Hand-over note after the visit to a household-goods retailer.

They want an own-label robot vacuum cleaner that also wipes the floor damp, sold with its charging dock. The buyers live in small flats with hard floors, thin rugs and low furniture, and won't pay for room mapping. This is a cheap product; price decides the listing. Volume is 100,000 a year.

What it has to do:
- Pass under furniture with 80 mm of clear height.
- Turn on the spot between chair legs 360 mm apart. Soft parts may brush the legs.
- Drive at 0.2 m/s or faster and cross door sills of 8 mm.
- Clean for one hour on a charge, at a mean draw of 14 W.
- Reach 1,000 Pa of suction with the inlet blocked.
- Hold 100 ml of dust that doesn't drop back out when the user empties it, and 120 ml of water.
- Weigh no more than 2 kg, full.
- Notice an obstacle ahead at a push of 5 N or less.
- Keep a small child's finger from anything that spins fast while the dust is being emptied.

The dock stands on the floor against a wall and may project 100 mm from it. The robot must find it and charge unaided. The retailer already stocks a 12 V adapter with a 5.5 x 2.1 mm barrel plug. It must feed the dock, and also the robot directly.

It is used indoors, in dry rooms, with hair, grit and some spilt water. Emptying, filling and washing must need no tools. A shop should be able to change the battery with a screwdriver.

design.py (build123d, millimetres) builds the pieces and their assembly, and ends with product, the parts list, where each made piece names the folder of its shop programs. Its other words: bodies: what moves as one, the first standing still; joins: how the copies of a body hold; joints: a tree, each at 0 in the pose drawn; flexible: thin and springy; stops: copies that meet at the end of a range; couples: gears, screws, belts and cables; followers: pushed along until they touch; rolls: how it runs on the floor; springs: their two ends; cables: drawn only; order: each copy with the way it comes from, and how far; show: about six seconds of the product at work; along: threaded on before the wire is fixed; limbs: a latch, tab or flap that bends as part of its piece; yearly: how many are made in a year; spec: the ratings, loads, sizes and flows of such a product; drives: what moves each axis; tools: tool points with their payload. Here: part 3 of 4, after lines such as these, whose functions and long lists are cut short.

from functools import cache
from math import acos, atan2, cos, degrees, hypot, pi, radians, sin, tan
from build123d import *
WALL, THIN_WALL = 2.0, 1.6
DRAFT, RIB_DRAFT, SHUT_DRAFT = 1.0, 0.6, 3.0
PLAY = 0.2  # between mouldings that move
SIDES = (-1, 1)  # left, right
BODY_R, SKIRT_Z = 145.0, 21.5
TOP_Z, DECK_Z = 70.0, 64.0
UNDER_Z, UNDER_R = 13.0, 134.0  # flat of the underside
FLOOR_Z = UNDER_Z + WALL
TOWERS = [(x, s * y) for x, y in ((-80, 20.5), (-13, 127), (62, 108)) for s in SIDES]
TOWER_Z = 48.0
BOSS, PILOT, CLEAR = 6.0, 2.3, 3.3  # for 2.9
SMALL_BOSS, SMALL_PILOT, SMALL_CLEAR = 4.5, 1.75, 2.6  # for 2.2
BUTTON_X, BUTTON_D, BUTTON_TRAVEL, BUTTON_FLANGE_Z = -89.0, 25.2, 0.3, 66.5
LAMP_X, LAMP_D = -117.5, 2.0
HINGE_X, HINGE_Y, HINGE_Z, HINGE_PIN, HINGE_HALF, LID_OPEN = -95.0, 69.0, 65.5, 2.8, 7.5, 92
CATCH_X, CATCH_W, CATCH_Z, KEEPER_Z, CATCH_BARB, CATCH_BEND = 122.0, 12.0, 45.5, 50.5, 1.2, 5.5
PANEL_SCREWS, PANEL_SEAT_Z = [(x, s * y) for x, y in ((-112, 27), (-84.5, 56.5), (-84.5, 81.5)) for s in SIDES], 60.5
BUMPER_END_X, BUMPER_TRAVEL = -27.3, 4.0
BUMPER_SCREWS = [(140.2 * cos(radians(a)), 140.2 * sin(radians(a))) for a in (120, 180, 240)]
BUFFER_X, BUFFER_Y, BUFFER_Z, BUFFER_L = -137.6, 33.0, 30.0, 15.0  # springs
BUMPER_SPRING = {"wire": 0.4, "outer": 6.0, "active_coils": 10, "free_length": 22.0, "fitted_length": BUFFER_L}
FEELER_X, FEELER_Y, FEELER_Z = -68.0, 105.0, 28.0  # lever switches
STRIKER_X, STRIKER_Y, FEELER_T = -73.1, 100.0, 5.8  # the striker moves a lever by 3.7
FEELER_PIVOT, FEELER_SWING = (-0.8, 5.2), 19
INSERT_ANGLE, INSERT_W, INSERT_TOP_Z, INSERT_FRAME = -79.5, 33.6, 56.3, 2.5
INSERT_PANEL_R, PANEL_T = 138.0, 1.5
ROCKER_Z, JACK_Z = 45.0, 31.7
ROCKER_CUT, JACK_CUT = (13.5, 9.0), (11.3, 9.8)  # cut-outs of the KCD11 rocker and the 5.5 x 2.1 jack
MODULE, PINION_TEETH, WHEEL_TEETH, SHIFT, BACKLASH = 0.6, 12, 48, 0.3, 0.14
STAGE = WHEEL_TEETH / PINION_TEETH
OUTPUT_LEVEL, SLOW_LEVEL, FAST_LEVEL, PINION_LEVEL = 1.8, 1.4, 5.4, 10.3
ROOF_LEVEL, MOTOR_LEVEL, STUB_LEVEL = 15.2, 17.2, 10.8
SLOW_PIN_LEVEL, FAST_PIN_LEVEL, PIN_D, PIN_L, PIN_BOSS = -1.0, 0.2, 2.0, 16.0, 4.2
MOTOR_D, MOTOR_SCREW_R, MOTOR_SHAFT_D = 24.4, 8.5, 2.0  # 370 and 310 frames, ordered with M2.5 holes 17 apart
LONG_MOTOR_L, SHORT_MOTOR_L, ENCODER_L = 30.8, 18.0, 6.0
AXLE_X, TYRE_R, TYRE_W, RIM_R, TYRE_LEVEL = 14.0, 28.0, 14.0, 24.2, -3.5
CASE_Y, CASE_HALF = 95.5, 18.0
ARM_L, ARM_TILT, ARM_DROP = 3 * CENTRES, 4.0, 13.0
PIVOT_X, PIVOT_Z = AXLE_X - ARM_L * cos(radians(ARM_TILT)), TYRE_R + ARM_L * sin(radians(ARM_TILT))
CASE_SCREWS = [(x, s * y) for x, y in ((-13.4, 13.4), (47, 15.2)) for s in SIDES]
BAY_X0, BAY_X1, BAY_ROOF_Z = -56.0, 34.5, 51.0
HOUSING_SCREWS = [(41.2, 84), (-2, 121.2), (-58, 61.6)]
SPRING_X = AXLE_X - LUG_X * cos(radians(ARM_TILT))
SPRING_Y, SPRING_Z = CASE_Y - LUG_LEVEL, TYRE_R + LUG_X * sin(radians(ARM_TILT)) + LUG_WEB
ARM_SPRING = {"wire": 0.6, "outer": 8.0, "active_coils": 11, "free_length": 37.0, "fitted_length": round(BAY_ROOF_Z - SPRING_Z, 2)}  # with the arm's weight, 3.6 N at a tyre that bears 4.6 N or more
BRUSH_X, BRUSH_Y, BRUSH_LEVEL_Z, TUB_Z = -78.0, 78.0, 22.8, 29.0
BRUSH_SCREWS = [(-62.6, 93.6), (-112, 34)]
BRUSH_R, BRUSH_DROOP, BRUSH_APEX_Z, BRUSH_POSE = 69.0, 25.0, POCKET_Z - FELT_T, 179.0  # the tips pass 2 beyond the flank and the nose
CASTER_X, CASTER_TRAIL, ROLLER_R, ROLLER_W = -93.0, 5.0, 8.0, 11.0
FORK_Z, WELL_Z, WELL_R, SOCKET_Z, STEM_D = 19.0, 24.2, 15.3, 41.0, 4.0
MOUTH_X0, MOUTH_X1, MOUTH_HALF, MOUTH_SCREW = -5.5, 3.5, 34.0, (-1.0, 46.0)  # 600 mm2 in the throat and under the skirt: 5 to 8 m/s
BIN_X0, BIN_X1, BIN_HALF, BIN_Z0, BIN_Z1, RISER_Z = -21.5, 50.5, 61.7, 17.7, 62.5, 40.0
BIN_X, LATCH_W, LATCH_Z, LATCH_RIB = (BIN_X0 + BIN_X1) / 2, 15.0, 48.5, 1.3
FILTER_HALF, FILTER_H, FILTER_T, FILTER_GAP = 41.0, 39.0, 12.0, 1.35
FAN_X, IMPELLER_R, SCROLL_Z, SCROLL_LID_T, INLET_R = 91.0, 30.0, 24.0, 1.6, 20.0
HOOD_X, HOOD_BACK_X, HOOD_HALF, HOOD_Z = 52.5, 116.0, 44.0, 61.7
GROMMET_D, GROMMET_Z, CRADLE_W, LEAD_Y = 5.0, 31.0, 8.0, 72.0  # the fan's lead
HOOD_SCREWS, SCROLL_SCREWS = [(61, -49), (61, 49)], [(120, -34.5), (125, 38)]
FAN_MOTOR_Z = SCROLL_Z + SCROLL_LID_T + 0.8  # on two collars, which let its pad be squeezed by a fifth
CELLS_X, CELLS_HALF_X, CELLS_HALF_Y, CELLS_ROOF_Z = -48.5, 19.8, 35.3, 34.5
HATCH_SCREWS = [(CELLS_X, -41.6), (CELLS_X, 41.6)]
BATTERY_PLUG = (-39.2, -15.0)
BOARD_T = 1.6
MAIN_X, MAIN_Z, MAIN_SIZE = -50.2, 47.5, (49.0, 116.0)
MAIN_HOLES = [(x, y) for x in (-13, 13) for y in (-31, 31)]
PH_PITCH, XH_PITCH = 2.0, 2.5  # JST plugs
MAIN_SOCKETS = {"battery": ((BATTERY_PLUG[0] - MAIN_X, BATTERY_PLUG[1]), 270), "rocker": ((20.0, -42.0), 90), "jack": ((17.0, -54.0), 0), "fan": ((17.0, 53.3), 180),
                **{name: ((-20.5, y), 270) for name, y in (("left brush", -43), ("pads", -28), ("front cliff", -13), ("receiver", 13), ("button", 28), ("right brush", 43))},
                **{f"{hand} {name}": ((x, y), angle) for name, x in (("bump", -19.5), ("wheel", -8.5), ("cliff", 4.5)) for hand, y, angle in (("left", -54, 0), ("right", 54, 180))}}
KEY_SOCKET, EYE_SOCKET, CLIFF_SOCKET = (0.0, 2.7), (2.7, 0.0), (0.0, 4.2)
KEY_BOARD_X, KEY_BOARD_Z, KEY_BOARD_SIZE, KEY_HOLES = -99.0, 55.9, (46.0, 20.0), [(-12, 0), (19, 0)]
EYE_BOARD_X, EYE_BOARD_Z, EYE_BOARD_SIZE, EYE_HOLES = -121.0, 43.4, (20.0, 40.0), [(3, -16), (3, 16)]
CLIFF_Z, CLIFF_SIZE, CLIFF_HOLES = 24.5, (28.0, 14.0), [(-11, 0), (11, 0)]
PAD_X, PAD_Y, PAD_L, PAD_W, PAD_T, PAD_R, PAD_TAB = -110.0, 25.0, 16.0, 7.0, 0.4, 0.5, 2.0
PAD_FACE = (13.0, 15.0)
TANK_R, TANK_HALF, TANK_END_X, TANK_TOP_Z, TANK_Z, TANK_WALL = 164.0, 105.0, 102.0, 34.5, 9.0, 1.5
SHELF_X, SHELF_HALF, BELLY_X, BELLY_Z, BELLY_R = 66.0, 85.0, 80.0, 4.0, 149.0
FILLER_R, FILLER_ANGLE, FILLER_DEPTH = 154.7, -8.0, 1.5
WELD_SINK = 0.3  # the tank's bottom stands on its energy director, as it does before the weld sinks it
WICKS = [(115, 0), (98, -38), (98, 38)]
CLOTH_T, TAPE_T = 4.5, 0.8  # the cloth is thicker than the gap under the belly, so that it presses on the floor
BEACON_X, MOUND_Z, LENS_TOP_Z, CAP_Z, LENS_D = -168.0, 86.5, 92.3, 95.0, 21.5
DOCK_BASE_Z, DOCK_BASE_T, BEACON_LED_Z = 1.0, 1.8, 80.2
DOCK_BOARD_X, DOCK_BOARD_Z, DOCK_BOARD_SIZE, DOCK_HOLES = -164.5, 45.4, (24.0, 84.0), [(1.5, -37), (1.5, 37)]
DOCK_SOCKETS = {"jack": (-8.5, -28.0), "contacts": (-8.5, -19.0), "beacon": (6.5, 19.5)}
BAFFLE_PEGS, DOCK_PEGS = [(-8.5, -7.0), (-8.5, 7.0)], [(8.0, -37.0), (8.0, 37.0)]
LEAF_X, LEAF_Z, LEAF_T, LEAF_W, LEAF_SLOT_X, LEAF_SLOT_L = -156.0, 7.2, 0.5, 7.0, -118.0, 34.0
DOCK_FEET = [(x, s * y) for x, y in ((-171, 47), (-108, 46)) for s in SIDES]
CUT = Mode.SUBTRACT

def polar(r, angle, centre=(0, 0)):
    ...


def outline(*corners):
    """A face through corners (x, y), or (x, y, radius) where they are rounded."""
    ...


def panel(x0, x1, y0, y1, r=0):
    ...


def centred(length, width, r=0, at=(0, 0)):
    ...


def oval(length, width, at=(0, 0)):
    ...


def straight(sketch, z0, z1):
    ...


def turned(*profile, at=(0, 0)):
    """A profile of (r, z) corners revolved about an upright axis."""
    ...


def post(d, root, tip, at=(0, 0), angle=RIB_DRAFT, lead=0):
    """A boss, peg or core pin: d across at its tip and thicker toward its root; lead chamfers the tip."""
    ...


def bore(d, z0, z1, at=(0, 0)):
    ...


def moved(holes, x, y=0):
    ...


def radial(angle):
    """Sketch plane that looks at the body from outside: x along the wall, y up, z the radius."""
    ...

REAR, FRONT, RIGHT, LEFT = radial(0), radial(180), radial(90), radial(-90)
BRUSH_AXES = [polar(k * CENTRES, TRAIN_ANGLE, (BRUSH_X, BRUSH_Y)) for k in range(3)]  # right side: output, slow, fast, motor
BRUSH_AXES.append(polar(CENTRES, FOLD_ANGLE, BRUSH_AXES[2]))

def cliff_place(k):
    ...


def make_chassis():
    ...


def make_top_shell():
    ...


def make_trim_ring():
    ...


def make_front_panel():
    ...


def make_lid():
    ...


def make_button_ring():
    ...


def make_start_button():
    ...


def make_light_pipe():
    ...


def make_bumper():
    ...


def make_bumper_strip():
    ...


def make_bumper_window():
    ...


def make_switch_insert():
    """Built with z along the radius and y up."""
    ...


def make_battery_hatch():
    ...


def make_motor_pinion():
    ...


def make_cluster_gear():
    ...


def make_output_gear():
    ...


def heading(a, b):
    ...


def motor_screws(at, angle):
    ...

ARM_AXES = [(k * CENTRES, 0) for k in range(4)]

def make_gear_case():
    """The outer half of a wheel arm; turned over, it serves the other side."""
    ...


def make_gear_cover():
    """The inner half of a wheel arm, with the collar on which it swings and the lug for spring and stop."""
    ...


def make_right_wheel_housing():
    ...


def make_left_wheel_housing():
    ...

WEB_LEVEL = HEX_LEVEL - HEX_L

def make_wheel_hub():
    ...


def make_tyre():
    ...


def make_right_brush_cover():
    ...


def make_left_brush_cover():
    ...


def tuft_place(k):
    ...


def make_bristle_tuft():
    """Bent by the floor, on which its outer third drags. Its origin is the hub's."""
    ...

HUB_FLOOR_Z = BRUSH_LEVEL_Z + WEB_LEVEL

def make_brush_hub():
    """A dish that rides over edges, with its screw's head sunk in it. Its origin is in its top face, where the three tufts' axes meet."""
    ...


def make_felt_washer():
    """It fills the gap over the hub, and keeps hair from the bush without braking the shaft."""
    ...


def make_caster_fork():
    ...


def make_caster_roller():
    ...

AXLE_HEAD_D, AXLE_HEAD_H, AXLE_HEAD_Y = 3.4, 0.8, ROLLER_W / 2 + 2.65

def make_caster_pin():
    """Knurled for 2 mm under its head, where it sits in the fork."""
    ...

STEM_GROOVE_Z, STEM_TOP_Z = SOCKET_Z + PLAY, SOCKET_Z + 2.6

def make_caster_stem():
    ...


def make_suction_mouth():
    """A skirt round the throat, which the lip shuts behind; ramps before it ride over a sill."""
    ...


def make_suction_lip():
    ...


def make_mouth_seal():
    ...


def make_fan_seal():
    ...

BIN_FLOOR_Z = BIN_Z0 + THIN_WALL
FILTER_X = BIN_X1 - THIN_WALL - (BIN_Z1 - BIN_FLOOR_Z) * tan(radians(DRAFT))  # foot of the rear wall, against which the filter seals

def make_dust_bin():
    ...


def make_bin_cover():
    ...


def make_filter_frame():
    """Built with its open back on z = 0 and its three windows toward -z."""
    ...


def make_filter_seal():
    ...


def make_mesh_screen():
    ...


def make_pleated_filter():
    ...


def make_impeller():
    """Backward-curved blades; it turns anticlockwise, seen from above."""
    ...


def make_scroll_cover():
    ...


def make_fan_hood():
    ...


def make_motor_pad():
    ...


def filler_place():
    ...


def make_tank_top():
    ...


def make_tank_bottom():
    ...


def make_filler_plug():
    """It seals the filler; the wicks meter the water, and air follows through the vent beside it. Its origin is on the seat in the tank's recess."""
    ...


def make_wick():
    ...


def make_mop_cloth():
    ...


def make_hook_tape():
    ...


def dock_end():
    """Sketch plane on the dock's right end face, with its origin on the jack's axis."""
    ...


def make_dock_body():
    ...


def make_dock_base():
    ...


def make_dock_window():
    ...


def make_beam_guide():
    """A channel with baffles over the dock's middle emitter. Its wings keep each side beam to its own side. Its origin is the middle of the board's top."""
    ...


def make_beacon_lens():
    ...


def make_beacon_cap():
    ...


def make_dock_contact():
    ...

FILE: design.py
@cache
def make_charge_pad():
    """Its legs pass through the chassis's floor and are folded down on it."""
    half, top, outer = PAD_L / 2, WALL + 2 * PAD_T, PAD_R + PAD_T
    tip = half - outer - PAD_TAB
    side = [(half, 0, outer), (half, top, outer), (tip, top), (tip, top - PAD_T), (half - PAD_T, top - PAD_T, PAD_R), (half - PAD_T, PAD_T, PAD_R)]
    with BuildPart() as pad:
        extrude(Plane.XZ * outline(*side, *[(-c[0], *c[1:]) for c in side[::-1]]), PAD_W / 2, both=True)
        extrude(centred(*PAD_FACE, 1), PAD_T)
    return pad.part


def coil_spring(sizes):
    with BuildPart() as spring:
        with BuildSketch():
            Circle(sizes["outer"] / 2)
            Circle(sizes["outer"] / 2 - sizes["wire"], mode=CUT)
        extrude(amount=sizes["fitted_length"])
    return spring.part


@cache
def make_arm_spring():
    return coil_spring(ARM_SPRING)


@cache
def make_bumper_spring():
    return coil_spring(BUMPER_SPRING)


BOARD_CORNER = 2.0


def bare_board(size, holes, d=SMALL_CLEAR, pegs=()):
    with BuildPart() as board:
        with BuildSketch():
            RectangleRounded(*size, BOARD_CORNER)
            for places, across in ((holes, d), (pegs, PIN_D)):
                if places:
                    with Locations(*places):
                        Circle(across / 2, mode=CUT)
        extrude(amount=BOARD_T)
    return board.part


@cache
def make_main_board():
    return bare_board(MAIN_SIZE, MAIN_HOLES)


@cache
def make_button_board():
    return bare_board(KEY_BOARD_SIZE, KEY_HOLES)


@cache
def make_receiver_board():
    return bare_board(EYE_BOARD_SIZE, EYE_HOLES)


@cache
def make_cliff_board():
    return bare_board(CLIFF_SIZE, CLIFF_HOLES)


@cache
def make_dock_board():
    return bare_board(DOCK_BOARD_SIZE, DOCK_HOLES, CLEAR, BAFFLE_PEGS + DOCK_PEGS)


# ---------------------------------------------------------------- bought parts
@cache
def pan_screw(d, length, head, height, point):
    with BuildPart() as screw:
        add(turned((0, -length), (d / 2 - point[0], -length), (d / 2, point[1] - length), (d / 2, 0), (head / 2, 0), (head / 2, height, height * 0.5), (0, height)))
        with BuildSketch(Plane.XY.offset(height)):
            Rectangle(head * 0.55, head * 0.13)
            Rectangle(head * 0.13, head * 0.55)
        extrude(amount=-height * 0.55, mode=CUT)
    return screw.part


def tapping_screw(d, length):
    return pan_screw(d, length, round(1.9 * d, 1), round(0.83 * d, 2), (0.4 * d, 0.8 * d))


def motor_screw():
    return pan_screw(2.5, 5, 5, 2, (0.3, 0.3))


@cache
def gear_pin():
    with BuildPart() as pin:
        Cylinder(PIN_D / 2, PIN_L, align=(Align.CENTER, Align.CENTER, Align.MIN))
        chamfer(pin.edges().filter_by(GeomType.CIRCLE), 0.2)
    return pin.part


@cache
def e_clip():
    with BuildPart() as clip:
        with BuildSketch():
            Circle(3.5)
            Circle(1.6, mode=CUT)
            with Locations((3, 0)):
                Rectangle(6, 2.7, mode=CUT)
        extrude(amount=0.6)
    return clip.part


@cache
def motor_can(length, encoder=False):
    """Face on z = 0, can toward +z. The encoder's cap carries the motor's socket on +x."""
    with BuildPart() as can:
        add(turned((0, -1.5), (3.1, -1.5), (3.1, 0), (MOTOR_D / 2, 0, 0.8), (MOTOR_D / 2, length, 0.4), (3.2, length), (3.2, length + 1.2), (0, length + 1.2)))
        if encoder:
            add([bore(22, length, length + ENCODER_L), straight(panel(8, 13.5, -5, 5), length + 1, length + ENCODER_L)])
        else:
            add([straight(centred(2, 0.5, 0, (0, s * 9)), length, length + 2.5) for s in SIDES])
        add([bore(MOTOR_SHAFT_D + 0.06, -2, length), bore(17.6, 4.5, length - 2), *[bore(2.5, 0, 4, at) for at in motor_screws((0, 0), 0)]], mode=CUT)
    return can.part


@cache
def motor_rotor(length, shaft):
    with BuildPart() as rotor:
        add([post(MOTOR_SHAFT_D, length - 0.1, -shaft, angle=0, lead=0.3), bore(17, 5, length - 6), bore(5, 4.6, length - 2.1)])  # shaft, armature, commutator
    return rotor.part


@cache
def battery_pack():
    """Two 18650 cells side by side in a sleeve, with the protection board at one end."""
    with BuildPart() as pack:
        extrude(Plane.XZ * oval(37.6, 19, (0, 9.5)), 34.3, both=True)
    return pack.part


def snap_barbs(half, width):
    barb = outline((half - 0.5, -PANEL_T), (half + 0.55, -PANEL_T), (half, -PANEL_T - 4), (half - 0.5, -PANEL_T - 4))
    return [Rot(Z=a) * (Plane.XZ * straight(barb, -width / 2, width / 2)) for a in (0, 180)]


@cache
def rocker_body():
    with BuildPart() as body:
        add([straight(centred(15, 10.5, 0.6), 0, 1.5), straight(centred(ROCKER_CUT[0] - PLAY, ROCKER_CUT[1] - PLAY), -11, 0), *snap_barbs(ROCKER_CUT[0] / 2 - 0.1, 4)])
        add([straight(centred(0.6, 3.7, 0, (s * 2.5, 0)), -15.5, -11) for s in SIDES])
        add(straight(centred(12, 7.4), -4, 2), mode=CUT)
    return body.part


@cache
def rocker_key():
    with BuildPart() as key:
        extrude(Plane.XZ * outline((-5.4, -1.5), (5.4, -1.5), (5.4, 4.2, 0.4), (0, 2.2, 12), (-5.4, 2.0, 0.4)), 3.65, both=True)
    return key.part


@cache
def dc_jack():
    with BuildPart() as jack:  # takes a 5.5 x 2.1 barrel plug
        add([straight(centred(14.5, 12.5, 0.6), 0, 1.2), straight(centred(JACK_CUT[0] - PLAY, JACK_CUT[1] - PLAY), -12, 0), *snap_barbs(JACK_CUT[0] / 2 - 0.1, 4)])
        add([straight(centred(0.5, 2.5, 0, (s * 3, 0)), -15.5, -12) for s in SIDES])
        add(turned((1, -8.5), (3.1, -8.5), (3.1, 1.3), (0, 1.3), (0, 0), (1, 0, 0.8)), mode=CUT)
    return jack.part


@cache
def lever_switch():
    """Lies on its side on z = 0, its lever toward -x."""
    with BuildPart() as switch:
        add([straight(panel(0, 6.5, -6.4, 6.4), 0, FEELER_T), *[straight(centred(3, 0.9, 0, (8, y)), 2.6, 3.2) for y in (-5, 0, 5)]])
        add([bore(0.8, 0, FEELER_T, FEELER_PIVOT), *[straight(centred(2.4, 2.2, 0.8, (-0.6, FEELER_PIVOT[1])), z, z + 0.9) for z in (0, FEELER_T - 0.9)]])
        add([bore(PIN_D, 0, FEELER_T, (4.5, s * 3.25)) for s in SIDES], mode=CUT)
    return switch.part


@cache
def switch_lever():
    with BuildPart() as lever:
        with BuildSketch(Plane.XY.offset(1)), Locations(FEELER_PIVOT):
            Rectangle(0.25, 12.4, -FEELER_SWING, (Align.CENTER, Align.MAX))
            Circle(0.68)
            Circle(0.43, mode=CUT)
        extrude(amount=FEELER_T - 2)
    return lever.part


@cache
def tactile_switch():
    with BuildPart() as switch:
        add([straight(centred(6, 6), 0, 3.4), *[straight(centred(0.7, 8.6, 0, (s * 2.25, 0)), 0, 0.3) for s in SIDES]])
        add(bore(3.6, 1.4 - BUTTON_TRAVEL, 3.4), mode=CUT)
    return switch.part


@cache
def tactile_plunger():
    with BuildPart() as plunger:
        add(bore(3.5, 1.4, 5))
    return plunger.part


@cache
def grommet():
    r = GROMMET_D / 2
    with BuildPart() as ring:
        add(turned((1.3, -THIN_WALL - 1), (r + 1, -THIN_WALL - 1, 0.4), (r + 1, -THIN_WALL), (r, -THIN_WALL), (r, 0), (r + 1, 0), (r + 1, 1, 0.4), (1.3, 1)))
    return ring.part


@cache
def beacon_led():
    with BuildPart() as led:  # T-1 3/4 package
        add([turned((0, 0), (2.9, 0), (2.9, 1), (2.5, 1), (2.5, 8.6, 2.4), (0, 8.6)), straight(centred(3, 0.5), -4, 0)])
    return led.part


@cache
def make_dock_foot():
    with BuildPart() as foot:
        with BuildSketch():
            Circle(6)
        extrude(amount=DOCK_BASE_Z)
    return foot.part


# ---------------------------------------------------------------- places
def place_at(x, y, z, angle=0):
    return Location((x, y, z), angle)


def from_below(x, y, z):
    return Location((x, y, z), (180, 0, 0))


def mirrored(points, side):
    return [(x, side * y) for x, y in points]


def arm_frame(side):
    """A wheel arm: origin on the axle at the case's floor, x toward the motor, z inboard."""
    return Plane((AXLE_X, side * CASE_Y, TYRE_R), x_dir=(-cos(radians(ARM_TILT)), 0, sin(radians(ARM_TILT))), z_dir=(0, -side, 0)).location


def gearbox(frame, axes, pose):
    """Places of all that is in one gearbox, each gear turned so that its teeth mesh with the last one's."""
    angles = [pose]
    for wheel, pinion in zip(axes, axes[1:]):
        line = heading(pinion, wheel)
        angles.append(line - (180 - (line + 180 - angles[-1]) * WHEEL_TEETH) / PINION_TEETH)
    output, slow, fast, pinion = [frame * place_at(*axis, level, angle) for axis, level, angle in zip(axes, (0, SLOW_LEVEL, FAST_LEVEL, PINION_LEVEL), angles)]
    motor = frame * place_at(*axes[3], MOTOR_LEVEL, heading(axes[2], axes[3]))
    return {"output": output, "clusters": [slow, fast], "pinion": pinion, "motor": motor,
            "pins": [frame * place_at(*axes[1], SLOW_PIN_LEVEL), frame * place_at(*axes[2], FAST_PIN_LEVEL)],
            "screws": [motor * from_below(*p, ROOF_LEVEL - MOTOR_LEVEL) for p in motor_screws((0, 0), 0)]}


WHEEL_BOXES = [gearbox(arm_frame(s), ARM_AXES, 0) for s in SIDES]
BRUSH_BOXES = [gearbox(place_at(0, 0, BRUSH_LEVEL_Z), mirrored(BRUSH_AXES, s), s * BRUSH_POSE) for s in SIDES]
BOXES = WHEEL_BOXES + BRUSH_BOXES
BRUSH_HUBS = [place_at(BRUSH_X, s * BRUSH_Y, BRUSH_APEX_Z, s * BRUSH_POSE) for s in SIDES]
INSERT = radial(INSERT_ANGLE).location
ROCKER, JACK = INSERT * place_at(0, ROCKER_Z, INSERT_PANEL_R), INSERT * place_at(0, JACK_Z, INSERT_PANEL_R)
DOCK_JACK = dock_end().offset(PANEL_T - WALL).location
FILTER = Location((FILTER_X - FILTER_GAP, 0, BIN_FLOOR_Z), (0, DRAFT, 0)) * REAR.location
FEELERS = [place_at(FEELER_X, -FEELER_Y, FEELER_Z + FEELER_T) * Rot(X=180), place_at(FEELER_X, FEELER_Y, FEELER_Z)]
FAN = place_at(FAN_X, 0, FAN_MOTOR_Z)
GROMMET = Location((HOOD_BACK_X - (GROMMET_Z - SCROLL_Z - SCROLL_LID_T) * tan(radians(DRAFT)), 0, GROMMET_Z), (0, -DRAFT, 0)) * REAR.location
GEAR_SHAFT_L, FAN_SHAFT_L = 7.0, 10.0
HERE = Location()

if __name__ == "__main__":
    small_screw, big_screw = tapping_screw(2.2, 6.5), tapping_screw(2.9, 9.5)
    assembly = Compound(children=[
        HERE * make_chassis(),  # Chassis-1
        HERE * make_top_shell(),  # Top shell-1
        *[from_below(*p, TOWER_Z - WALL) * big_screw for p in TOWERS],  # Shell screw
        HERE * make_trim_ring(),  # Trim ring-1
        HERE * make_front_panel(),  # Front panel-1
        *[from_below(*p, PANEL_SEAT_Z - WALL) * small_screw for p in PANEL_SCREWS],  # Panel screw
        HERE * make_lid(),  # Lid-1
        place_at(BUTTON_X, 0, 0) * make_button_ring(),  # Button ring-1
        place_at(BUTTON_X, 0, 0) * make_start_button(),  # Start button-1
        place_at(LAMP_X, 0, 0) * make_light_pipe(),  # Light pipe-1
        HERE * make_bumper(),  # Bumper-1
        HERE * make_bumper_strip(),  # Bumper strip-1
        *[from_below(*p, SKIRT_Z - WALL) * small_screw for p in BUMPER_SCREWS],  # Strip screw
        HERE * make_bumper_window(),  # Bumper window-1
        *[REAR.location * place_at(s * BUFFER_Y, BUFFER_Z, BUFFER_X) * make_bumper_spring() for s in SIDES],  # Bumper spring
        *[place * lever_switch() for place in FEELERS],  # Bump switch
        *[place * switch_lever() for place in FEELERS],  # Bump switch lever
        INSERT * make_switch_insert(),  # Switch insert-1
        ROCKER * rocker_body(),  # Power switch-1
        ROCKER * rocker_key(),  # Power switch rocker-1
        *[place * dc_jack() for place in (JACK, DOCK_JACK)],  # Charging jack
        *[arm_frame(s) * make_gear_case() for s in SIDES],  # Gear case
        *[arm_frame(s) * make_gear_cover() for s in SIDES],  # Gear cover
        *[arm_frame(s) * place_at(*p, MOTOR_LEVEL) * small_screw for s in SIDES for p in CASE_SCREWS],  # Case screw
        *[box["output"] * make_output_gear() for box in BOXES],  # Output gear
        *[place * make_cluster_gear() for box in BOXES for place in box["clusters"]],  # Cluster gear
        *[place * gear_pin() for box in BOXES for place in box["pins"]],  # Gear pin
        *[box["pinion"] * make_motor_pinion() for box in BOXES],  # Motor pinion
        *[box["motor"] * motor_can(LONG_MOTOR_L, True) for box in WHEEL_BOXES],  # Wheel motor
        *[box["motor"] * motor_rotor(LONG_MOTOR_L, GEAR_SHAFT_L) for box in WHEEL_BOXES],  # Wheel motor rotor
        *[box["motor"] * motor_can(SHORT_MOTOR_L) for box in BRUSH_BOXES],  # Brush motor
        *[box["motor"] * motor_rotor(SHORT_MOTOR_L, GEAR_SHAFT_L) for box in BRUSH_BOXES],  # Brush motor rotor
        *[place * motor_screw() for box in BOXES for place in box["screws"]],  # Motor screw
        *[box["output"] * make_wheel_hub() for box in WHEEL_BOXES],  # Wheel hub
        *[box["output"] * make_tyre() for box in WHEEL_BOXES],  # Tyre
        *[box["output"] * from_below(0, 0, WEB_LEVEL - WALL) * big_screw for box in WHEEL_BOXES],  # Wheel screw
        *[place_at(SPRING_X, s * SPRING_Y, SPRING_Z) * make_arm_spring() for s in SIDES],  # Arm spring
        HERE * make_left_wheel_housing(),  # Left wheel housing-1
        HERE * make_right_wheel_housing(),  # Right wheel housing-1
        *[place_at(*p, PIVOT_Z + WALL) * big_screw for s in SIDES for p in mirrored(HOUSING_SCREWS, s)],  # Housing screw
        HERE * make_left_brush_cover(),  # Left brush cover-1
        HERE * make_right_brush_cover(),  # Right brush cover-1

        *[place_at(*p, TUB_Z + WALL) * small_screw for s in SIDES for p in mirrored(BRUSH_SCREWS, s)],  # Brush cover screw
        *[place * make_brush_hub() for place in BRUSH_HUBS],  # Brush hub
        *[place * Rot(Z=120 * k) * make_bristle_tuft() for place in BRUSH_HUBS for k in range(3)],  # Bristle tuft
        *[place_at(BRUSH_X, s * BRUSH_Y, BRUSH_APEX_Z) * make_felt_washer() for s in SIDES],  # Felt washer
        *[from_below(BRUSH_X, s * BRUSH_Y, HUB_FLOOR_Z - THIN_WALL) * big_screw for s in SIDES],  # Brush screw
        place_at(CASTER_X, 0, 0) * make_caster_fork(),  # Caster fork-1
        place_at(CASTER_X, 0, 0) * make_caster_stem(),  # Caster stem-1
        place_at(CASTER_X, 0, STEM_GROOVE_Z) * e_clip(),  # Caster clip-1
        place_at(CASTER_X + CASTER_TRAIL, 0, ROLLER_R) * Rot(X=90) * make_caster_roller(),  # Caster roller-1
        place_at(CASTER_X + CASTER_TRAIL, AXLE_HEAD_Y, ROLLER_R) * Rot(X=90) * make_caster_pin(),  # Caster pin-1
        HERE * make_suction_mouth(),  # Suction mouth-1
        HERE * make_suction_lip(),  # Suction lip-1
        *[place_at(MOUTH_SCREW[0], s * MOUTH_SCREW[1], FLOOR_Z) * small_screw for s in SIDES],  # Mouth screw
        place_at(0, 0, FLOOR_Z) * make_mouth_seal(),  # Mouth seal-1
        HERE * make_dust_bin(),  # Dust bin-1
        HERE * make_bin_cover(),  # Bin cover-1
        FILTER * make_filter_frame(),  # Filter frame-1
        FILTER * place_at(0, 0, 1.3 - FILTER_T) * make_mesh_screen(),  # Mesh screen-1
        FILTER * make_pleated_filter(),  # Pleated filter-1
        FILTER * make_filter_seal(),  # Filter seal-1
        Location((HOOD_X, 0, SCROLL_Z + SCROLL_LID_T), (0, DRAFT, 0)) * FRONT.location * Pos(Y=-SCROLL_Z - SCROLL_LID_T) * make_fan_seal(),  # Fan seal-1
        HERE * make_fan_hood(),  # Fan hood-1
        GROMMET * grommet(),  # Grommet-1
        HERE * make_scroll_cover(),  # Scroll cover-1
        *[place_at(*p, SCROLL_Z + SCROLL_LID_T + WALL * (p in HOOD_SCREWS)) * big_screw for p in SCROLL_SCREWS + HOOD_SCREWS],  # Fan screw
        place_at(FAN_X, 0, 0) * make_impeller(),  # Impeller-1
        place_at(FAN_X, 0, SCROLL_Z + SCROLL_LID_T) * make_motor_pad(),  # Motor pad-1
        FAN * motor_can(LONG_MOTOR_L),  # Fan motor-1
        FAN * motor_rotor(LONG_MOTOR_L, FAN_SHAFT_L),  # Fan motor rotor-1
        *[from_below(*p, SCROLL_Z) * motor_screw() for p in motor_screws((FAN_X, 0), 0)],  # Motor screw
        place_at(CELLS_X, 0, FLOOR_Z) * battery_pack(),  # Battery-1
        HERE * make_battery_hatch(),  # Battery hatch-1
        *[from_below(*p, UNDER_Z - 1.8) * small_screw for p in HATCH_SCREWS],  # Hatch screw
        place_at(MAIN_X, 0, MAIN_Z) * make_main_board(),  # Main board-1
        *[place_at(*p, MAIN_Z + BOARD_T) * small_screw for p in moved(MAIN_HOLES, MAIN_X)],  # Main board screw
        place_at(KEY_BOARD_X, 0, KEY_BOARD_Z) * make_button_board(),  # Button board-1
        place_at(BUTTON_X, 0, KEY_BOARD_Z + BOARD_T) * tactile_switch(),  # Tactile switch-1
        place_at(BUTTON_X, 0, KEY_BOARD_Z + BOARD_T) * tactile_plunger(),  # Tactile switch plunger-1
        place_at(EYE_BOARD_X, 0, EYE_BOARD_Z) * make_receiver_board(),  # Receiver board-1
        *[from_below(*p, z) * small_screw for holes, x, z in ((KEY_HOLES, KEY_BOARD_X, KEY_BOARD_Z), (EYE_HOLES, EYE_BOARD_X, EYE_BOARD_Z)) for p in moved(holes, x)],  # Deck board screw
        *[cliff_place(k) * place_at(0, 0, CLIFF_Z) * make_cliff_board() for k in range(3)],  # Cliff board
        *[cliff_place(k) * place_at(*p, CLIFF_Z + BOARD_T) * small_screw for k in range(3) for p in CLIFF_HOLES],  # Cliff board screw
        *[place_at(PAD_X, s * PAD_Y, UNDER_Z - PAD_T) * make_charge_pad() for s in SIDES],  # Charge pad
        HERE * make_tank_top(),  # Tank top-1
        place_at(0, 0, -WELD_SINK) * make_tank_bottom(),  # Tank bottom-1
        filler_place() * place_at(0, 0, TANK_TOP_Z - FILLER_DEPTH) * make_filler_plug(),  # Filler plug-1
        *[place_at(*p, BELLY_Z - WELD_SINK - 0.3) * make_wick() for p in WICKS],  # Wick
        *[place_at(BELLY_X + 22, s * 66, BELLY_Z - WELD_SINK - TAPE_T) * make_hook_tape() for s in SIDES],  # Hook tape
        HERE * make_mop_cloth(),  # Mop cloth-1
        HERE * make_dock_body(),  # Dock body-1
        HERE * make_dock_base(),  # Dock base-1
        *[from_below(*p, DOCK_BOARD_Z - WALL) * big_screw for p in moved(DOCK_HOLES, DOCK_BOARD_X)],  # Dock screw
        HERE * make_dock_window(),  # Dock window-1
        place_at(DOCK_BOARD_X, 0, DOCK_BOARD_Z) * make_dock_board(),  # Dock board-1
        place_at(DOCK_BOARD_X, 0, DOCK_BOARD_Z + BOARD_T) * make_beam_guide(),  # Beam guide-1
        place_at(BEACON_X, 0, 0) * make_beacon_lens(),  # Beacon lens-1
        place_at(BEACON_X, 0, 0) * make_beacon_cap(),  # Beacon cap-1
        place_at(BEACON_X, 0, BEACON_LED_Z) * beacon_led(),  # Beacon emitter-1
        *[place_at(LEAF_X, s * PAD_Y, LEAF_Z) * make_dock_contact() for s in SIDES],  # Dock contact
        *[place_at(LEAF_X, s * PAD_Y, LEAF_Z + LEAF_T) * small_screw for s in SIDES],  # Contact screw
        *[place_at(*p, 0) * make_dock_foot() for p in DOCK_FEET],  # Dock foot
    ])


# ---------------------------------------------------------------- product
GREY, DARK, BLACK, WHITE, BLUE = "#656c6c plastic", "#2c2e31 plastic", "black plastic", "#e8e6df plastic", "#2a30dc translucent plastic"
ACETAL = "acetal (POM)"
UP, DOWN, AFT, FORE = (0, 0, 1), (0, 0, -1), (1, 0, 0), (-1, 0, 0)
HANDS = {-1: "left", 1: "right"}


def made(name, material, finish, **more):
    return {name: {"folder": name.lower().replace(" ", "_"), "material": material, "finish": finish, **more}}


def motor(name, sold_as, grams):
    holes = [{"male": False, "d": 2.5, "pitch": 0.45, "from": [*p, 0], "to": [*p, 4]} for p in motor_screws((0, 0), 0)]
    return {name: {"bought": sold_as, "finish": "zinc steel", "material": "steel DC01", "grams": round(0.65 * grams), "threads": holes},
            f"{name} rotor": {"bought": sold_as, "finish": "steel", "material": "steel C45", "grams": round(0.35 * grams)}}


def copies(name, *numbers):
    return [f"{name}-{n}" for n in numbers or (1,)]


def several(name, count, group=0):
    """The copies of one group, where they come in groups of count."""
    return copies(name, *range(group * count + 1, (group + 1) * count + 1))


def put(names, way, travel=30, **more):
    return {"put": [names] if isinstance(names, str) else names, "from": list(way), "travel": travel, **more}


def group(name, *steps):
    return {"group": name, "steps": [{"put": [steps[0]] if isinstance(steps[0], str) else steps[0]}, *steps[1:]]}


def spot(place, x=0, y=0, z=0):
    return [round(v, 3) for v in (place * Pos(x, y, z)).position]


def hinge(name, on, place, axis, **more):
    return {"name": name, "type": "hinge", "on": on, "moves": name, "at": list(place), "axis": list(axis), **more}


bodies, joints, couples, joins, stops, springs, drives = {"chassis": ["Chassis-1"]}, [], [], [], [], [], []
for n, box in enumerate(BOXES, 1):  # 1, 2: wheels; 3, 4: brushes
    side, wheel = SIDES[(n - 1) % 2], n <= 2
    k, kind = (n - 1) % 2 + 1, "Wheel" if wheel else "Brush"
    name, carrier = f"{HANDS[side]} {kind.lower()}", f"{HANDS[side]} arm" if wheel else "chassis"
    axis = (0, -1, 0) if wheel else (0, 0, side)  # wheels roll forward; brushes sweep inward at the front
    train = [(name, f"Output gear-{n}", box["output"]), (f"{name} slow gear", f"Cluster gear-{2 * n - 1}", box["clusters"][0]),
             (f"{name} fast gear", f"Cluster gear-{2 * n}", box["clusters"][1]), (f"{name} rotor", f"Motor pinion-{n}", box["pinion"])]
    if wheel:
        bodies[carrier] = [f"Gear case-{k}", f"Gear cover-{k}", f"Wheel motor-{k}", *several("Case screw", 4, k - 1), *several("Gear pin", 2, k - 1), *several("Motor screw", 2, k - 1)]
        joints.append(hinge(carrier, "chassis", (PIVOT_X, side * CASE_Y, PIVOT_Z), (0, 1, 0), range=[0, ARM_DROP], lifted=True))
        stops += [{"joint": carrier, "at": 0, "between": [f"Gear cover-{k}", f"{HANDS[side].title()} wheel housing-1"]}, {"joint": carrier, "at": ARM_DROP, "between": [f"Gear cover-{k}", "Chassis-1"]}]
        springs.append({"copy": f"Arm spring-{k}", "from": ["chassis", [SPRING_X, side * SPRING_Y, BAY_ROOF_Z]], "to": [carrier, [SPRING_X, side * SPRING_Y, SPRING_Z]]})
        joins += [[f"Tyre-{k}", f"Wheel hub-{k}", "press"]]  # stretched over the rim and its keys
        joins += [[f"Arm spring-{k}", f"{HANDS[side].title()} wheel housing-1", "press"]]
    else:
        joins += [[tuft, f"Brush hub-{k}", "overmould"] for tuft in several("Bristle tuft", 3, k - 1)]
    for body, gear, place in train:
        bodies[body] = [gear]
        joints.append(hinge(body, carrier, spot(place), axis))
    bodies[name] += [f"Wheel hub-{k}", f"Tyre-{k}", f"Wheel screw-{k}"] if wheel else [f"Brush hub-{k}", f"Brush screw-{k}", f"Felt washer-{k}", *several("Bristle tuft", 3, k - 1)]
    bodies[f"{name} rotor"].append(f"{kind} motor rotor-{k}")
    couples += [{"follows": b[0], "drive": a[0], "ratio": -STAGE, "between": [b[1], a[1]]} for a, b in zip(train, train[1:])]
    joins += [[f"Motor pinion-{n}", f"{kind} motor rotor-{k}", "press"], *[[pin, f"Gear case-{k}" if wheel else "Chassis-1", "press"] for pin in several("Gear pin", 2, n - 1)]]
    # Wheels: 2.2 mN m at 5000 rpm, 8 stalled; brushes: 0.55 mN m at 9000 rpm; both through 64 to 1 at 73 %
    drives.append({"joint": name, "by": [f"{kind} motor-{k}", f"{kind} motor rotor-{k}"], **({"rated": 0.1, "peak": 0.35, "speed": 468} if wheel else {"rated": 0.025, "peak": 0.08, "speed": 840}), "brake": False})
drives.append({"joint": "fan", "by": ["Fan motor-1", "Fan motor rotor-1"], "rated": 0.0038, "peak": 0.015, "speed": 84000, "brake": False})  # 8 W in, 5.6 W out

bodies |= {"fan": ["Impeller-1", "Fan motor rotor-1"],
           "caster swivel": ["Caster fork-1", "Caster stem-1", "Caster clip-1", "Caster pin-1"], "caster roller": ["Caster roller-1"],
           "bumper": ["Bumper-1", "Bumper strip-1", "Bumper window-1", *several("Strip screw", 3), *several("Bumper spring", 2)],
           "lid": ["Lid-1"], "button": ["Start button-1", "Tactile switch plunger-1"], "rocker": ["Power switch rocker-1"],
           "dock": ["Dock body-1", "Dock base-1", "Dock window-1", "Dock board-1", "Beam guide-1", "Beacon lens-1", "Beacon cap-1", "Beacon emitter-1", "Charging jack-2",
                    *several("Dock screw", 2), *several("Dock contact", 2), *several("Contact screw", 2), *several("Dock foot", 4)],
           "bin": ["Dust bin-1", "Bin cover-1", "Filter frame-1", "Mesh screen-1", "Pleated filter-1", "Filter seal-1"]}
joints += [hinge("fan", "chassis", (FAN_X, 0, FAN_MOTOR_Z), UP),
           hinge("caster swivel", "chassis", (CASTER_X, 0, WELL_Z), UP), hinge("caster roller", "caster swivel", (CASTER_X + CASTER_TRAIL, 0, ROLLER_R), (0, -1, 0)),
           {"name": "bumper", "type": "slide", "on": "chassis", "moves": "bumper", "at": [BUFFER_X, 0, BUFFER_Z], "axis": AFT, "range": [0, BUMPER_TRAVEL]},  # it also yaws a degree in its slots
           hinge("lid", "chassis", (HINGE_X, 0, HINGE_Z), (0, -1, 0), range=[0, LID_OPEN], holds_by="hand", after={"catch": CATCH_BEND}),  # a pull cams the catch aside, and the open lid leans past centre on its stop
           {"name": "button", "type": "slide", "on": "chassis", "moves": "button", "at": [BUTTON_X, 0, TOP_Z], "axis": DOWN, "range": [0, BUTTON_TRAVEL], "holds_by": ["Tactile switch plunger-1", "Tactile switch-1"]},  # the button only rests on the plunger
           hinge("rocker", "chassis", spot(ROCKER), UP, range=[0, 20], holds_by=["Power switch rocker-1", "Power switch-1"]),
           {"name": "dock", "type": "slide", "on": "chassis", "moves": "dock", "at": [PAD_X, 0, UNDER_Z], "axis": FORE, "range": [0, 200], "loose": True},  # nothing joins or guides the dock: the robot drives up to it
           {"name": "bin", "type": "slide", "on": "chassis", "moves": "bin", "at": [BIN_X, 0, BIN_Z1], "axis": UP, "range": [0, 55], "comes_out": True, "holds_by": ["Fan seal-1", "Dust bin-1"], "after": {"catch": CATCH_BEND, "lid": 90}}]
followers = []
for k, (side, place) in enumerate(zip(SIDES, FEELERS), 1):
    name, lever = f"{HANDS[side]} feeler", f"Bump switch lever-{k}"
    bodies[name] = [lever]
    joints.append(hinge(name, "chassis", spot(place, *FEELER_PIVOT), (0, 0, side), range=[0, FEELER_SWING], holds_by=[lever, f"Bump switch-{k}"]))
    followers.append({"joint": name, "between": [lever, "Bumper-1"], "toward": -1})
stops += [*[{"joint": "bumper", "at": end, "between": ["Bumper strip-1", "Chassis-1"]} for end in (0, BUMPER_TRAVEL)],
          {"joint": "lid", "at": 0, "between": ["Lid-1", "Top shell-1"]}, {"joint": "lid", "at": LID_OPEN, "between": ["Lid-1", "Front panel-1"]},
          {"joint": "button", "at": BUTTON_TRAVEL, "between": ["Tactile switch plunger-1", "Tactile switch-1"]}, {"joint": "bin", "at": 0, "between": ["Dust bin-1", "Chassis-1"]}]
springs += [{"copy": f"Bumper spring-{k}", "from": ["chassis", [BUFFER_X + BUFFER_L, s * BUFFER_Y, BUFFER_Z]], "to": ["bumper", [BUFFER_X, s * BUFFER_Y, BUFFER_Z]]} for k, s in enumerate(SIDES, 1)]
joins += [["Trim ring-1", "Top shell-1", "glue"], ["Button ring-1", "Front panel-1", "glue"], ["Light pipe-1", "Front panel-1", "glue"], ["Bumper window-1", "Bumper-1", "glue"],
          ["Power switch-1", "Switch insert-1", "snap"], ["Charging jack-1", "Switch insert-1", "snap"], ["Tactile switch-1", "Button board-1", "solder"],
          *[[copy, "Bumper-1", "press"] for copy in several("Bumper spring", 2)],
          *[[copy, "Chassis-1", "stake"] for copy in several("Charge pad", 2)],  # their tabs are folded over
          ["Caster stem-1", "Caster fork-1", "press"], ["Caster pin-1", "Caster fork-1", "press"], ["Impeller-1", "Fan motor rotor-1", "press"],
          ["Mouth seal-1", "Chassis-1", "glue"], ["Fan seal-1", "Fan hood-1", "glue"], ["Bin cover-1", "Dust bin-1", "snap"],
          *[[copy, "Filter frame-1", "glue"] for copy in ("Pleated filter-1", "Mesh screen-1", "Filter seal-1")],
          ["Tank top-1", "Chassis-1", "snap"],  # the tank slides on hooks and clicks into two detents; it pulls off for filling
          ["Tank top-1", "Tank bottom-1", "weld"], ["Filler plug-1", "Tank top-1", "press"], *[[copy, "Tank bottom-1", "press"] for copy in several("Wick", 3)],
          *[[copy, "Tank bottom-1", "glue"] for copy in several("Hook tape", 2)],
          *[["Mop cloth-1", copy, "sew"] for copy in several("Hook tape", 2)],
          ["Charging jack-2", "Dock body-1", "snap"], ["Dock window-1", "Dock body-1", "glue"], ["Beam guide-1", "Dock board-1", "glue"], ["Beacon lens-1", "Dock body-1", "glue"],
          ["Beacon cap-1", "Beacon lens-1", "glue"], ["Beacon emitter-1", "Beacon lens-1", "glue"], *[[copy, "Dock base-1", "glue"] for copy in several("Dock foot", 4)]]

order = [{"put": ["Chassis-1"]}, put(several("Charge pad", 2), DOWN), put(several("Gear pin", 4, 1), UP)]
order += [group("caster", "Caster fork-1", put("Caster stem-1", DOWN), put("Caster roller-1", DOWN), put("Caster pin-1", (0, 1, 0))), put("@caster", DOWN, 40), put("Caster clip-1", FORE, 8)]
order += [put(several("Cliff board", 3), UP), put(several("Cliff board screw", 6), UP), *[put([f"Bump switch-{k}", f"Bump switch lever-{k}"], UP) for k in (1, 2)]]
order += [group("mouth", "Suction mouth-1", put("Suction lip-1", UP)), put("@mouth", DOWN), put(several("Mouth screw", 2), UP), put("Mouth seal-1", UP)]
for k, side in enumerate(SIDES, 1):
    hand, inboard, outboard = HANDS[side], (0, -side, 0), (0, side, 0)
    order += [put(f"Output gear-{k + 2}", UP, 40), put(f"Cluster gear-{2 * k + 3}", UP), put(f"Cluster gear-{2 * k + 4}", UP),
              group(f"{hand} brush drive", f"{hand.title()} brush cover-1", put([f"Brush motor-{k}", f"Brush motor rotor-{k}"], UP), put(several("Motor screw", 2, k + 1), DOWN), put(f"Motor pinion-{k + 2}", DOWN)),
              put(f"@{hand} brush drive", UP), put(several("Brush cover screw", 2, k - 1), UP),
              group(f"{hand} wheel drive", f"Gear cover-{k}", put([f"Wheel motor-{k}", f"Wheel motor rotor-{k}"], inboard), put(several("Motor screw", 2, k - 1), outboard), put(f"Motor pinion-{k}", outboard)),
              group(f"{hand} wheel", f"Wheel hub-{k}", put(f"Tyre-{k}", inboard)),
              group(f"{hand} arm", f"Gear case-{k}", put(several("Gear pin", 2, k - 1), inboard), put(f"Output gear-{k}", inboard, 40), put(f"Cluster gear-{2 * k - 1}", inboard), put(f"Cluster gear-{2 * k}", inboard),
                    put(f"@{hand} wheel drive", inboard), put(several("Case screw", 4, k - 1), inboard), put(f"@{hand} wheel", outboard), put(f"Wheel screw-{k}", outboard)),
              group(f"{hand} housing", f"{hand.title()} wheel housing-1", put(f"Arm spring-{k}", DOWN)),
              put(f"@{hand} arm", UP, 60), put(f"@{hand} housing", UP, 40), put(several("Housing screw", 3, k - 1), UP)]
order += [group("fan", "Scroll cover-1", put("Motor pad-1", UP), put(["Fan motor-1", "Fan motor rotor-1"], UP), put(several("Motor screw", 2, 4), DOWN), put("Impeller-1", DOWN)), put("@fan", UP), put(copies("Fan screw", 1, 2), UP),
          put("Grommet-1", UP), group("hood", "Fan hood-1", put("Fan seal-1", FORE)), put("@hood", UP, 45), put(copies("Fan screw", 3, 4), UP),
          put("Main board-1", UP), put(several("Main board screw", 4), UP),
          group("insert", "Switch insert-1", put(["Power switch-1", "Power switch rocker-1"], (*polar(1, INSERT_ANGLE), 0)), put("Charging jack-1", (*polar(1, INSERT_ANGLE), 0))), put("@insert", UP, 40),
          group("button board", "Button board-1", put(["Tactile switch-1", "Tactile switch plunger-1"], UP)),
          group("panel", "Front panel-1", put("Button ring-1", UP), put("Light pipe-1", DOWN)),
          group("filter", "Filter frame-1", put("Mesh screen-1", spot(Rot(Y=DRAFT), x=1)), put("Pleated filter-1", spot(Rot(Y=DRAFT), x=1)), put("Filter seal-1", spot(Rot(Y=DRAFT), x=1))),
          group("bin", "Dust bin-1", put("@filter", spot(Rot(Y=DRAFT), z=1), 50), put("Bin cover-1", UP)),
          group("top", "Top shell-1", put("Trim ring-1", UP), put("@button board", DOWN, 50), put(several("Deck board screw", 2), DOWN, 50),
                put("Receiver board-1", DOWN, 50), put(several("Deck board screw", 2, 1), DOWN, 50),
                put("@bin", UP, 50),
                put("Lid-1", UP), put("Start button-1", UP), put("@panel", UP), put(several("Panel screw", 6), DOWN, 50)),
          put("@top", UP, 60), put(several("Shell screw", 6), DOWN, 50),
          group("bumper", "Bumper-1", put("Bumper window-1", AFT), put(several("Bumper spring", 2), AFT)), put("@bumper", FORE, 60), put("Bumper strip-1", DOWN), put(several("Strip screw", 3), DOWN),
          put("Battery-1", DOWN), put("Battery hatch-1", DOWN), put(several("Hatch screw", 2), DOWN),
          *[step for k, s in enumerate(SIDES, 1) for step in (group(f"{HANDS[s]} brush", f"Brush hub-{k}", *[put(tuft, spot(Rot(Z=s * BRUSH_POSE) * tuft_place(t), z=1)) for t, tuft in enumerate(several("Bristle tuft", 3, k - 1))],
                                                                     put(f"Felt washer-{k}", UP)), put(f"@{HANDS[s]} brush", DOWN), put(f"Brush screw-{k}", DOWN))],
          group("tank", "Tank bottom-1", put(several("Wick", 3), DOWN), put("Tank top-1", UP), put("Filler plug-1", UP), put(several("Hook tape", 2), DOWN), put("Mop cloth-1", DOWN)), put("@tank", AFT, 80),
          group("beacon", "Beacon lens-1", put("Beacon emitter-1", DOWN), put("Beacon cap-1", UP)),
          group("emitters", "Dock board-1", put("Beam guide-1", UP)),
          group("dock base", "Dock base-1", put(several("Dock contact", 2), UP), put(several("Contact screw", 2), UP), put(several("Dock foot", 4), DOWN), put("@emitters", UP)),
          group("dock", "Dock body-1", {"put": ["Dock window-1"], "path": [[-8, 0, 0], [0, 0, -60]]}, put("@beacon", UP), put("Charging jack-2", spot(Location((0, 0, 0), DOCK_JACK.orientation), z=1)),
                put("@dock base", DOWN, 60), put(several("Dock screw", 2), DOWN, 60)),
          put("@dock", FORE, 80)]

WIRE_D, SIGNAL_D, PLUG_H, LANE_Z = 1.1, 0.7, 6.5, 60.0  # wire of 24 and 28 AWG, JST PH plugs; the leads run under the deck


def lead(*corners, colour, d=WIRE_D, on="chassis", starts_on=None):
    """A cable along straight runs between corners, bent round each of them."""
    points = [Vector(c) for c in corners]
    runs = [(b - a).normalized() for a, b in zip(points, points[1:])]
    bends = [(p + u * (s * 3.1 * d * tan(radians(before.get_angle(after)) / 2)), u) for p, before, after in zip(points[1:], runs, runs[1:]) for s, u in ((-1, before), (1, after))]
    way = [(points[0], runs[0]), *bends, (points[-1], runs[-1])]
    return {"d": d, "finish": f"{colour} plastic", "through": [[starts_on if starts_on and not k else on, [round(v, 2) for v in p], [round(v, 3) for v in u]] for k, (p, u) in enumerate(way)]}


def loom(terminals, *way, d=WIRE_D, **more):
    """Wires side by side round the same corners, each from its terminal to its pin; the outer two are red and black.
    The way ends with a corner over the pins, and the pins. The loom twists evenly as far as their order asks."""
    *corners, over, pins = way
    first, last = [(Vector(row[0]) + Vector(row[-1])) / 2 for row in (terminals, pins)]
    points = [first, *[Vector(c) for c in (*corners, over)], last]
    runs = [(b - a).normalized() for a, b in zip(points, points[1:])]
    side, sides = Vector(terminals[-1]) - first, []
    side = (side - runs[0] * side.dot(runs[0])).normalized()
    for before, after in zip(runs, runs[1:]):
        sides.append(side)
        side -= (before + after) * (side.dot(after) / (1 + before.dot(after)))
    twist, offsets = side.get_signed_angle(Vector(pins[-1]) - last, runs[-1]) / len(sides), []
    for k, (side, before, after) in enumerate(zip(sides[:-1], runs, runs[1:]), 1):
        side = side.rotate(Axis((0, 0, 0), before), k * twist) * (d + 0.2)
        offsets.append(side - before * (side.dot(after) / (1 + before.dot(after))))
    colours, middle = ["red", *("white", "yellow", "blue")[:len(terminals) - 2], "black"], (len(terminals) - 1) / 2
    return [lead(end, *[p + offset * (k - middle) for p, offset in zip(points[1:], offsets)], Vector(pin) + Vector(over) - last, pin, d=d, colour=colours[k], **more)
            for k, (end, pin) in enumerate(zip(terminals, pins))]


def tabs(place, x, y, z, along=(0, 1), count=2):
    """A row of terminals on a part; along leads from its middle, a point in the part's coordinates, to its end."""
    return [spot(place, x + s * along[0], y + s * along[1], z) for s in [2 * k / (count - 1) - 1 for k in range(count)]]


def into(name, before, count=2, pitch=PH_PITCH):
    """The end of a loom's way: into the lane that far before a socket of the main board, over it, and down to its pins, from the first to the last."""
    at, angle = MAIN_SOCKETS[name]
    x, y = moved([at], MAIN_X)[0]
    return (x + before[0], y + before[1], LANE_Z), (x, y, LANE_Z), tabs(HERE, x, y, MAIN_Z + BOARD_T + PLUG_H, polar(pitch * (count - 1) / 2, angle), count)


def cliff_plug(k, z):
    return spot(cliff_place(k), *CLIFF_SOCKET, z)


def cliff_pins(k):
    return tabs(cliff_place(k), *CLIFF_SOCKET, CLIFF_Z + BOARD_T + PLUG_H, (3, 0), 4)


def dock_socket(name, z, aside=0):
    return (*moved([DOCK_SOCKETS[name]], DOCK_BOARD_X, aside)[0], z)


# Rails: the pack gives 7.4 V (8.4 full), 2 A at work and 2.6 A with a wheel jammed, through a 3 A fuse and the rocker, which cuts all drives.
#   The fan is started on a ramp. Jammed, it takes 4.3 A, until the controller sees that or its own 1.5 A resettable fuse trips, in a few seconds.
#   An AMS1117 makes 3.3 V, 0.1 A for controller and sensors. 12 V, 0.6 A from the jack or the dock's contacts feeds the LTC4002 charger.
# Wheel motors: 0.25 A, 0.8 A stalled, each on a 1.2 A bridge of the TB6612; five cores, three of them for the Hall encoder.
# Brush motors (0.13 A) and fan (1.1 A): switched by AO3400s (one, and two side by side), with flyback diode and shunt; two cores.
#   The brush motors and their leads are alike; the left one's socket has plus on its other pin, so that it turns the other way.
#   Their plugs have three places, the middle one empty, so that the plugs of bump switches and pads do not fit their sockets.
# Bump switches: two cores each, to inputs with pull-ups. Cliff, receiver and button boards: four cores each.
# Battery: three cores, with the thermistor. Rocker, jack and charge pads: two cores. Dock: jack, contacts and beacon, two cores each.
# The leads of battery, receiver and button have slack, so that pack and top shell come away before they are unplugged.
# So have those of the dock's jack and beacon, which are plugged in while its body lies beside its base.
cables, front = [], (-10, 0)
pad_pins = into("pads", front)[-1]
for k, s in enumerate(SIDES):
    hand, cap, leg = HANDS[s], (WHEEL_BOXES[k]["motor"], 13.5, 0, LONG_MOTOR_L + ENCODER_L / 2), (PAD_X + PAD_L / 2 - PAD_TAB, s * PAD_Y)
    way = spot(cap[0], 24, *cap[2:]), (-64, s * 51, 42), (-58.7, s * 63, 42), *into(f"{hand} wheel", (0, s * 9), 5)
    cables += [*loom(tabs(*cap, (0, 4), 5), *way, d=SIGNAL_D, starts_on=f"{hand} arm"),
               *loom(tabs(BRUSH_BOXES[k]["motor"], 0, 0, SHORT_MOTOR_L + 2.3, (0, 9)), (-92, s * 43, LANE_Z), *into(f"{hand} brush", (-6, 0), pitch=2 * PH_PITCH)[1:]),
               *loom(tabs(FEELERS[k], 9.5, 0, 2.9, (0, 5)), spot(FEELERS[k], 15, 0, 2.9), (FEELER_X + 15, s * FEELER_Y, 57), *into(f"{hand} bump", (0, s * 16))),
               *loom(cliff_pins(k + 1), cliff_plug(k + 1, 57), *into(f"{hand} cliff", (0, s * 16), 4), d=SIGNAL_D),
               lead((*leg, FLOOR_Z + PAD_T), *([(*leg, 30), (leg[0] + 2, -2 - PAD_Y, 30)] * k), (leg[0] + 2 * k, -2 * k - PAD_Y, 42), *[(pad_pins[k][0] + x, pad_pins[k][1], LANE_Z) for x in (front[0], 0)], pad_pins[k], colour=("red", "black")[k]),
               lead((LEAF_X - 3.5, s * PAD_Y, LEAF_Z + LEAF_T), (LEAF_X - 3.5, s * PAD_Y, 12), (-163, s * 20 - 2, 25), dock_socket("contacts", 30, s), dock_socket("contacts", DOCK_BOARD_Z - PLUG_H, s), colour=("red", "black")[k], on="dock")]
cables += [*loom(cliff_pins(0), cliff_plug(0, 38.5), (-104, -13, 38.5), *into("front cliff", front, 4), d=SIGNAL_D),
           *loom(tabs(HERE, EYE_BOARD_X + 9, 0, 47.5, (0, 3), 4), (-104, 0, 47.5), (-104, 36, 44), (-95, 36, 44), (-95, 11, 44), (-88, 11, 50), *into("receiver", front, 4), d=SIGNAL_D),
           *loom(tabs(HERE, KEY_BOARD_X, 9, 53.5, (3, 0), 4), (KEY_BOARD_X, 22, 53.5), (-122, 22, 53.5), (-122, 33, 51), (-92, 33, 51), (-86, 28, 56), *into("button", front, 4), d=SIGNAL_D),
           *[lead(*[(-33.2 + 1.4 * n, y, CELLS_ROOF_Z - 0.8) for y in (CELLS_HALF_Y - 1.5, BATTERY_PLUG[1] + 8 - 2.5 * n)], *[(BATTERY_PLUG[0], BATTERY_PLUG[1] - 2.5 * n, z) for z in (CELLS_ROOF_Z + 2.5, MAIN_Z - PLUG_H)], d=1.3, colour=colour)
             for n, colour in ((-1, "red"), (0, "white"), (1, "black"))],
           *loom(tabs(ROCKER, 0, 1.8, -14, (2.5, 0)), spot(ROCKER, 0, 9, -14), (8, -119.3, 54), (-27, -119.3, 54), (-28, -110, 57), *into("rocker", (4.5, -6), pitch=XH_PITCH)),
           *loom(tabs(JACK, 0, 1.2, -14, (-3, 0)), spot(JACK, 0, 8, -14), (7, -119.3, 41), (-31, -119.3, 41), (-33, -110, 57), *into("jack", (0, -16))),
           *loom(tabs(FAN, 1, 0, LONG_MOTOR_L + 2, (0, 9)), (FAN_X + 17.5, 0, 58.8), (FAN_X + 17.5, 0, GROMMET_Z), (FAN_X + 36, 0, GROMMET_Z), (FAN_X + 32, 45, GROMMET_Z), (50, LEAD_Y, 57), *into("fan", (0, LEAD_Y - MAIN_SOCKETS["fan"][0][1]), pitch=XH_PITCH)),
           *loom(tabs(DOCK_JACK, 0, 0, -15.5, (-3, 0)), spot(DOCK_JACK, z=-22), (-173, 46, 12), (-176, 20, 8), (-178, 5, 34), (-179, -20, 8), dock_socket("jack", 12), [dock_socket("jack", DOCK_BOARD_Z - PLUG_H, s) for s in SIDES], on="dock"),
           *loom(tabs(Pos(BEACON_X), 0, 0, BEACON_LED_Z - 4, (1.2, 0)), (BEACON_X, 0, 71), (-170, -42, 71), (-170, -42, 62), dock_socket("beacon", 62), tabs(HERE, *dock_socket("beacon", DOCK_BOARD_Z + BOARD_T + PLUG_H), (PH_PITCH / 2, 0)), on="dock")]

product = {
    "name": "Robot vacuum cleaner with mop tank and charging dock",
    "yearly": 100000,
    "pieces": {
        **made("Chassis", "ABS", DARK), **made("Top shell", "ABS", GREY), **made("Trim ring", "ABS", "#9d9b9b paint"), **made("Front panel", "ABS", GREY), **made("Lid", "ABS", GREY),
        **made("Button ring", "ABS", "#a3a2a0 paint"), **made("Start button", "ABS", "#c9ccd0 paint"), **made("Light pipe", "PC", "clear"),
        **made("Bumper", "ABS", GREY), **made("Bumper strip", "ABS", DARK), **made("Bumper window", "PC", "#1c1418 clear"), **made("Switch insert", "ABS", "#3b3f42 plastic"),
        **made("Gear case", "ABS", BLACK), **made("Gear cover", "ABS", BLACK), **made("Left wheel housing", "ABS", DARK), **made("Right wheel housing", "ABS", DARK),
        **made("Output gear", ACETAL, WHITE), **made("Cluster gear", ACETAL, WHITE), **made("Motor pinion", ACETAL, WHITE),
        **made("Wheel hub", "ABS", DARK), **made("Tyre", "TPE", "black rubber"),
        **made("Left brush cover", "ABS", BLACK), **made("Right brush cover", "ABS", BLACK), **made("Brush hub", "PP", BLACK), **made("Felt washer", "felt", "grey felt"),
        **made("Caster fork", ACETAL, BLACK), **made("Caster roller", ACETAL, WHITE), **made("Caster stem", "cold-heading steel C10C", "zinc steel"), **made("Caster pin", "cold-heading steel C10C", "zinc steel"),
        **made("Suction mouth", "ABS", DARK), **made("Suction lip", "TPE", "grey rubber"), **made("Mouth seal", "foam", "black foam"), **made("Fan seal", "foam", "black foam"), **made("Filter seal", "foam", "black foam"),
        **made("Dust bin", "ABS", "#8f949c clear"), **made("Bin cover", "ABS", "#8f949c clear"), **made("Filter frame", "ABS", "#6f74c8 plastic"), **made("Mesh screen", "fabric", "white fabric"),
        **made("Impeller", ACETAL, WHITE), **made("Scroll cover", "ABS", BLACK), **made("Fan hood", "ABS", BLACK), **made("Motor pad", "rubber", "black rubber"), **made("Battery hatch", "ABS", DARK),
        **made("Tank top", "ABS", BLUE), **made("Tank bottom", "ABS", BLUE), **made("Filler plug", "silicone", "#56605f rubber"), **made("Wick", "felt", "white felt"), **made("Mop cloth", "fabric", "white fabric"), **made("Hook tape", "fabric", "black fabric"),
        **made("Arm spring", "spring steel", "steel"), **made("Bumper spring", "spring steel", "steel"), **made("Charge pad", "brass C260", "nickel", set=True), **made("Dock contact", "phosphor bronze", "nickel", flexible=True),
        **made("Main board", "FR4", "green"), **made("Button board", "FR4", "green"), **made("Receiver board", "FR4", "green"), **made("Cliff board", "FR4", "green"), **made("Dock board", "FR4", "green"),
        **made("Dock body", "ABS", GREY), **made("Dock base", "ABS", DARK), **made("Dock window", "PC", "#1c1418 clear"), **made("Beam guide", "ABS", BLACK),
        **made("Beacon lens", "PC", "clear"), **made("Beacon cap", "ABS", "#48484c plastic", inside="#c9ccd0 paint"), **made("Dock foot", "rubber", "black rubber"),
        **motor("Wheel motor", "brushed DC motor 370, 7.4 V 1.2 W 5000 rpm, with knurled shaft, Hall encoder and suppression capacitors", 56),
        **motor("Brush motor", "brushed DC motor 310, 7.4 V 0.6 W 9000 rpm, with knurled shaft and suppression capacitors", 28),
        **motor("Fan motor", "brushed DC motor 370, 7.4 V 8 W 14000 rpm, with knurled shaft and suppression capacitors", 52),
        "Battery": {"bought": "lithium-ion battery pack 2 x 18650, 7.4 V 2.6 Ah, with protection board and thermistor", "finish": "#2f6fd0 plastic", "grams": 98},
        "Power switch": {"bought": "rocker switch KCD11, 3 A", "finish": BLACK, "material": "PA6", "grams": 2},
        "Power switch rocker": {"bought": "rocker switch KCD11, 3 A", "finish": DARK, "material": "PA6", "grams": 0.4},
        "Charging jack": {"bought": "snap-in DC jack 5.5 x 2.1, 2 A", "finish": BLACK, "material": "PA6", "grams": 2},
        "Bump switch": {"bought": "lever microswitch KW10, 1 A", "finish": BLACK, "material": "PA6", "grams": 0.7},
        "Bump switch lever": {"bought": "lever microswitch KW10, 1 A", "finish": "steel", "material": "stainless spring steel 301", "grams": 0.1},
        "Tactile switch": {"bought": "tactile switch 6 x 6 x 5, 2.5 N", "finish": BLACK, "grams": 0.3},
        "Tactile switch plunger": {"bought": "tactile switch 6 x 6 x 5, 2.5 N", "finish": BLACK, "grams": 0.05},
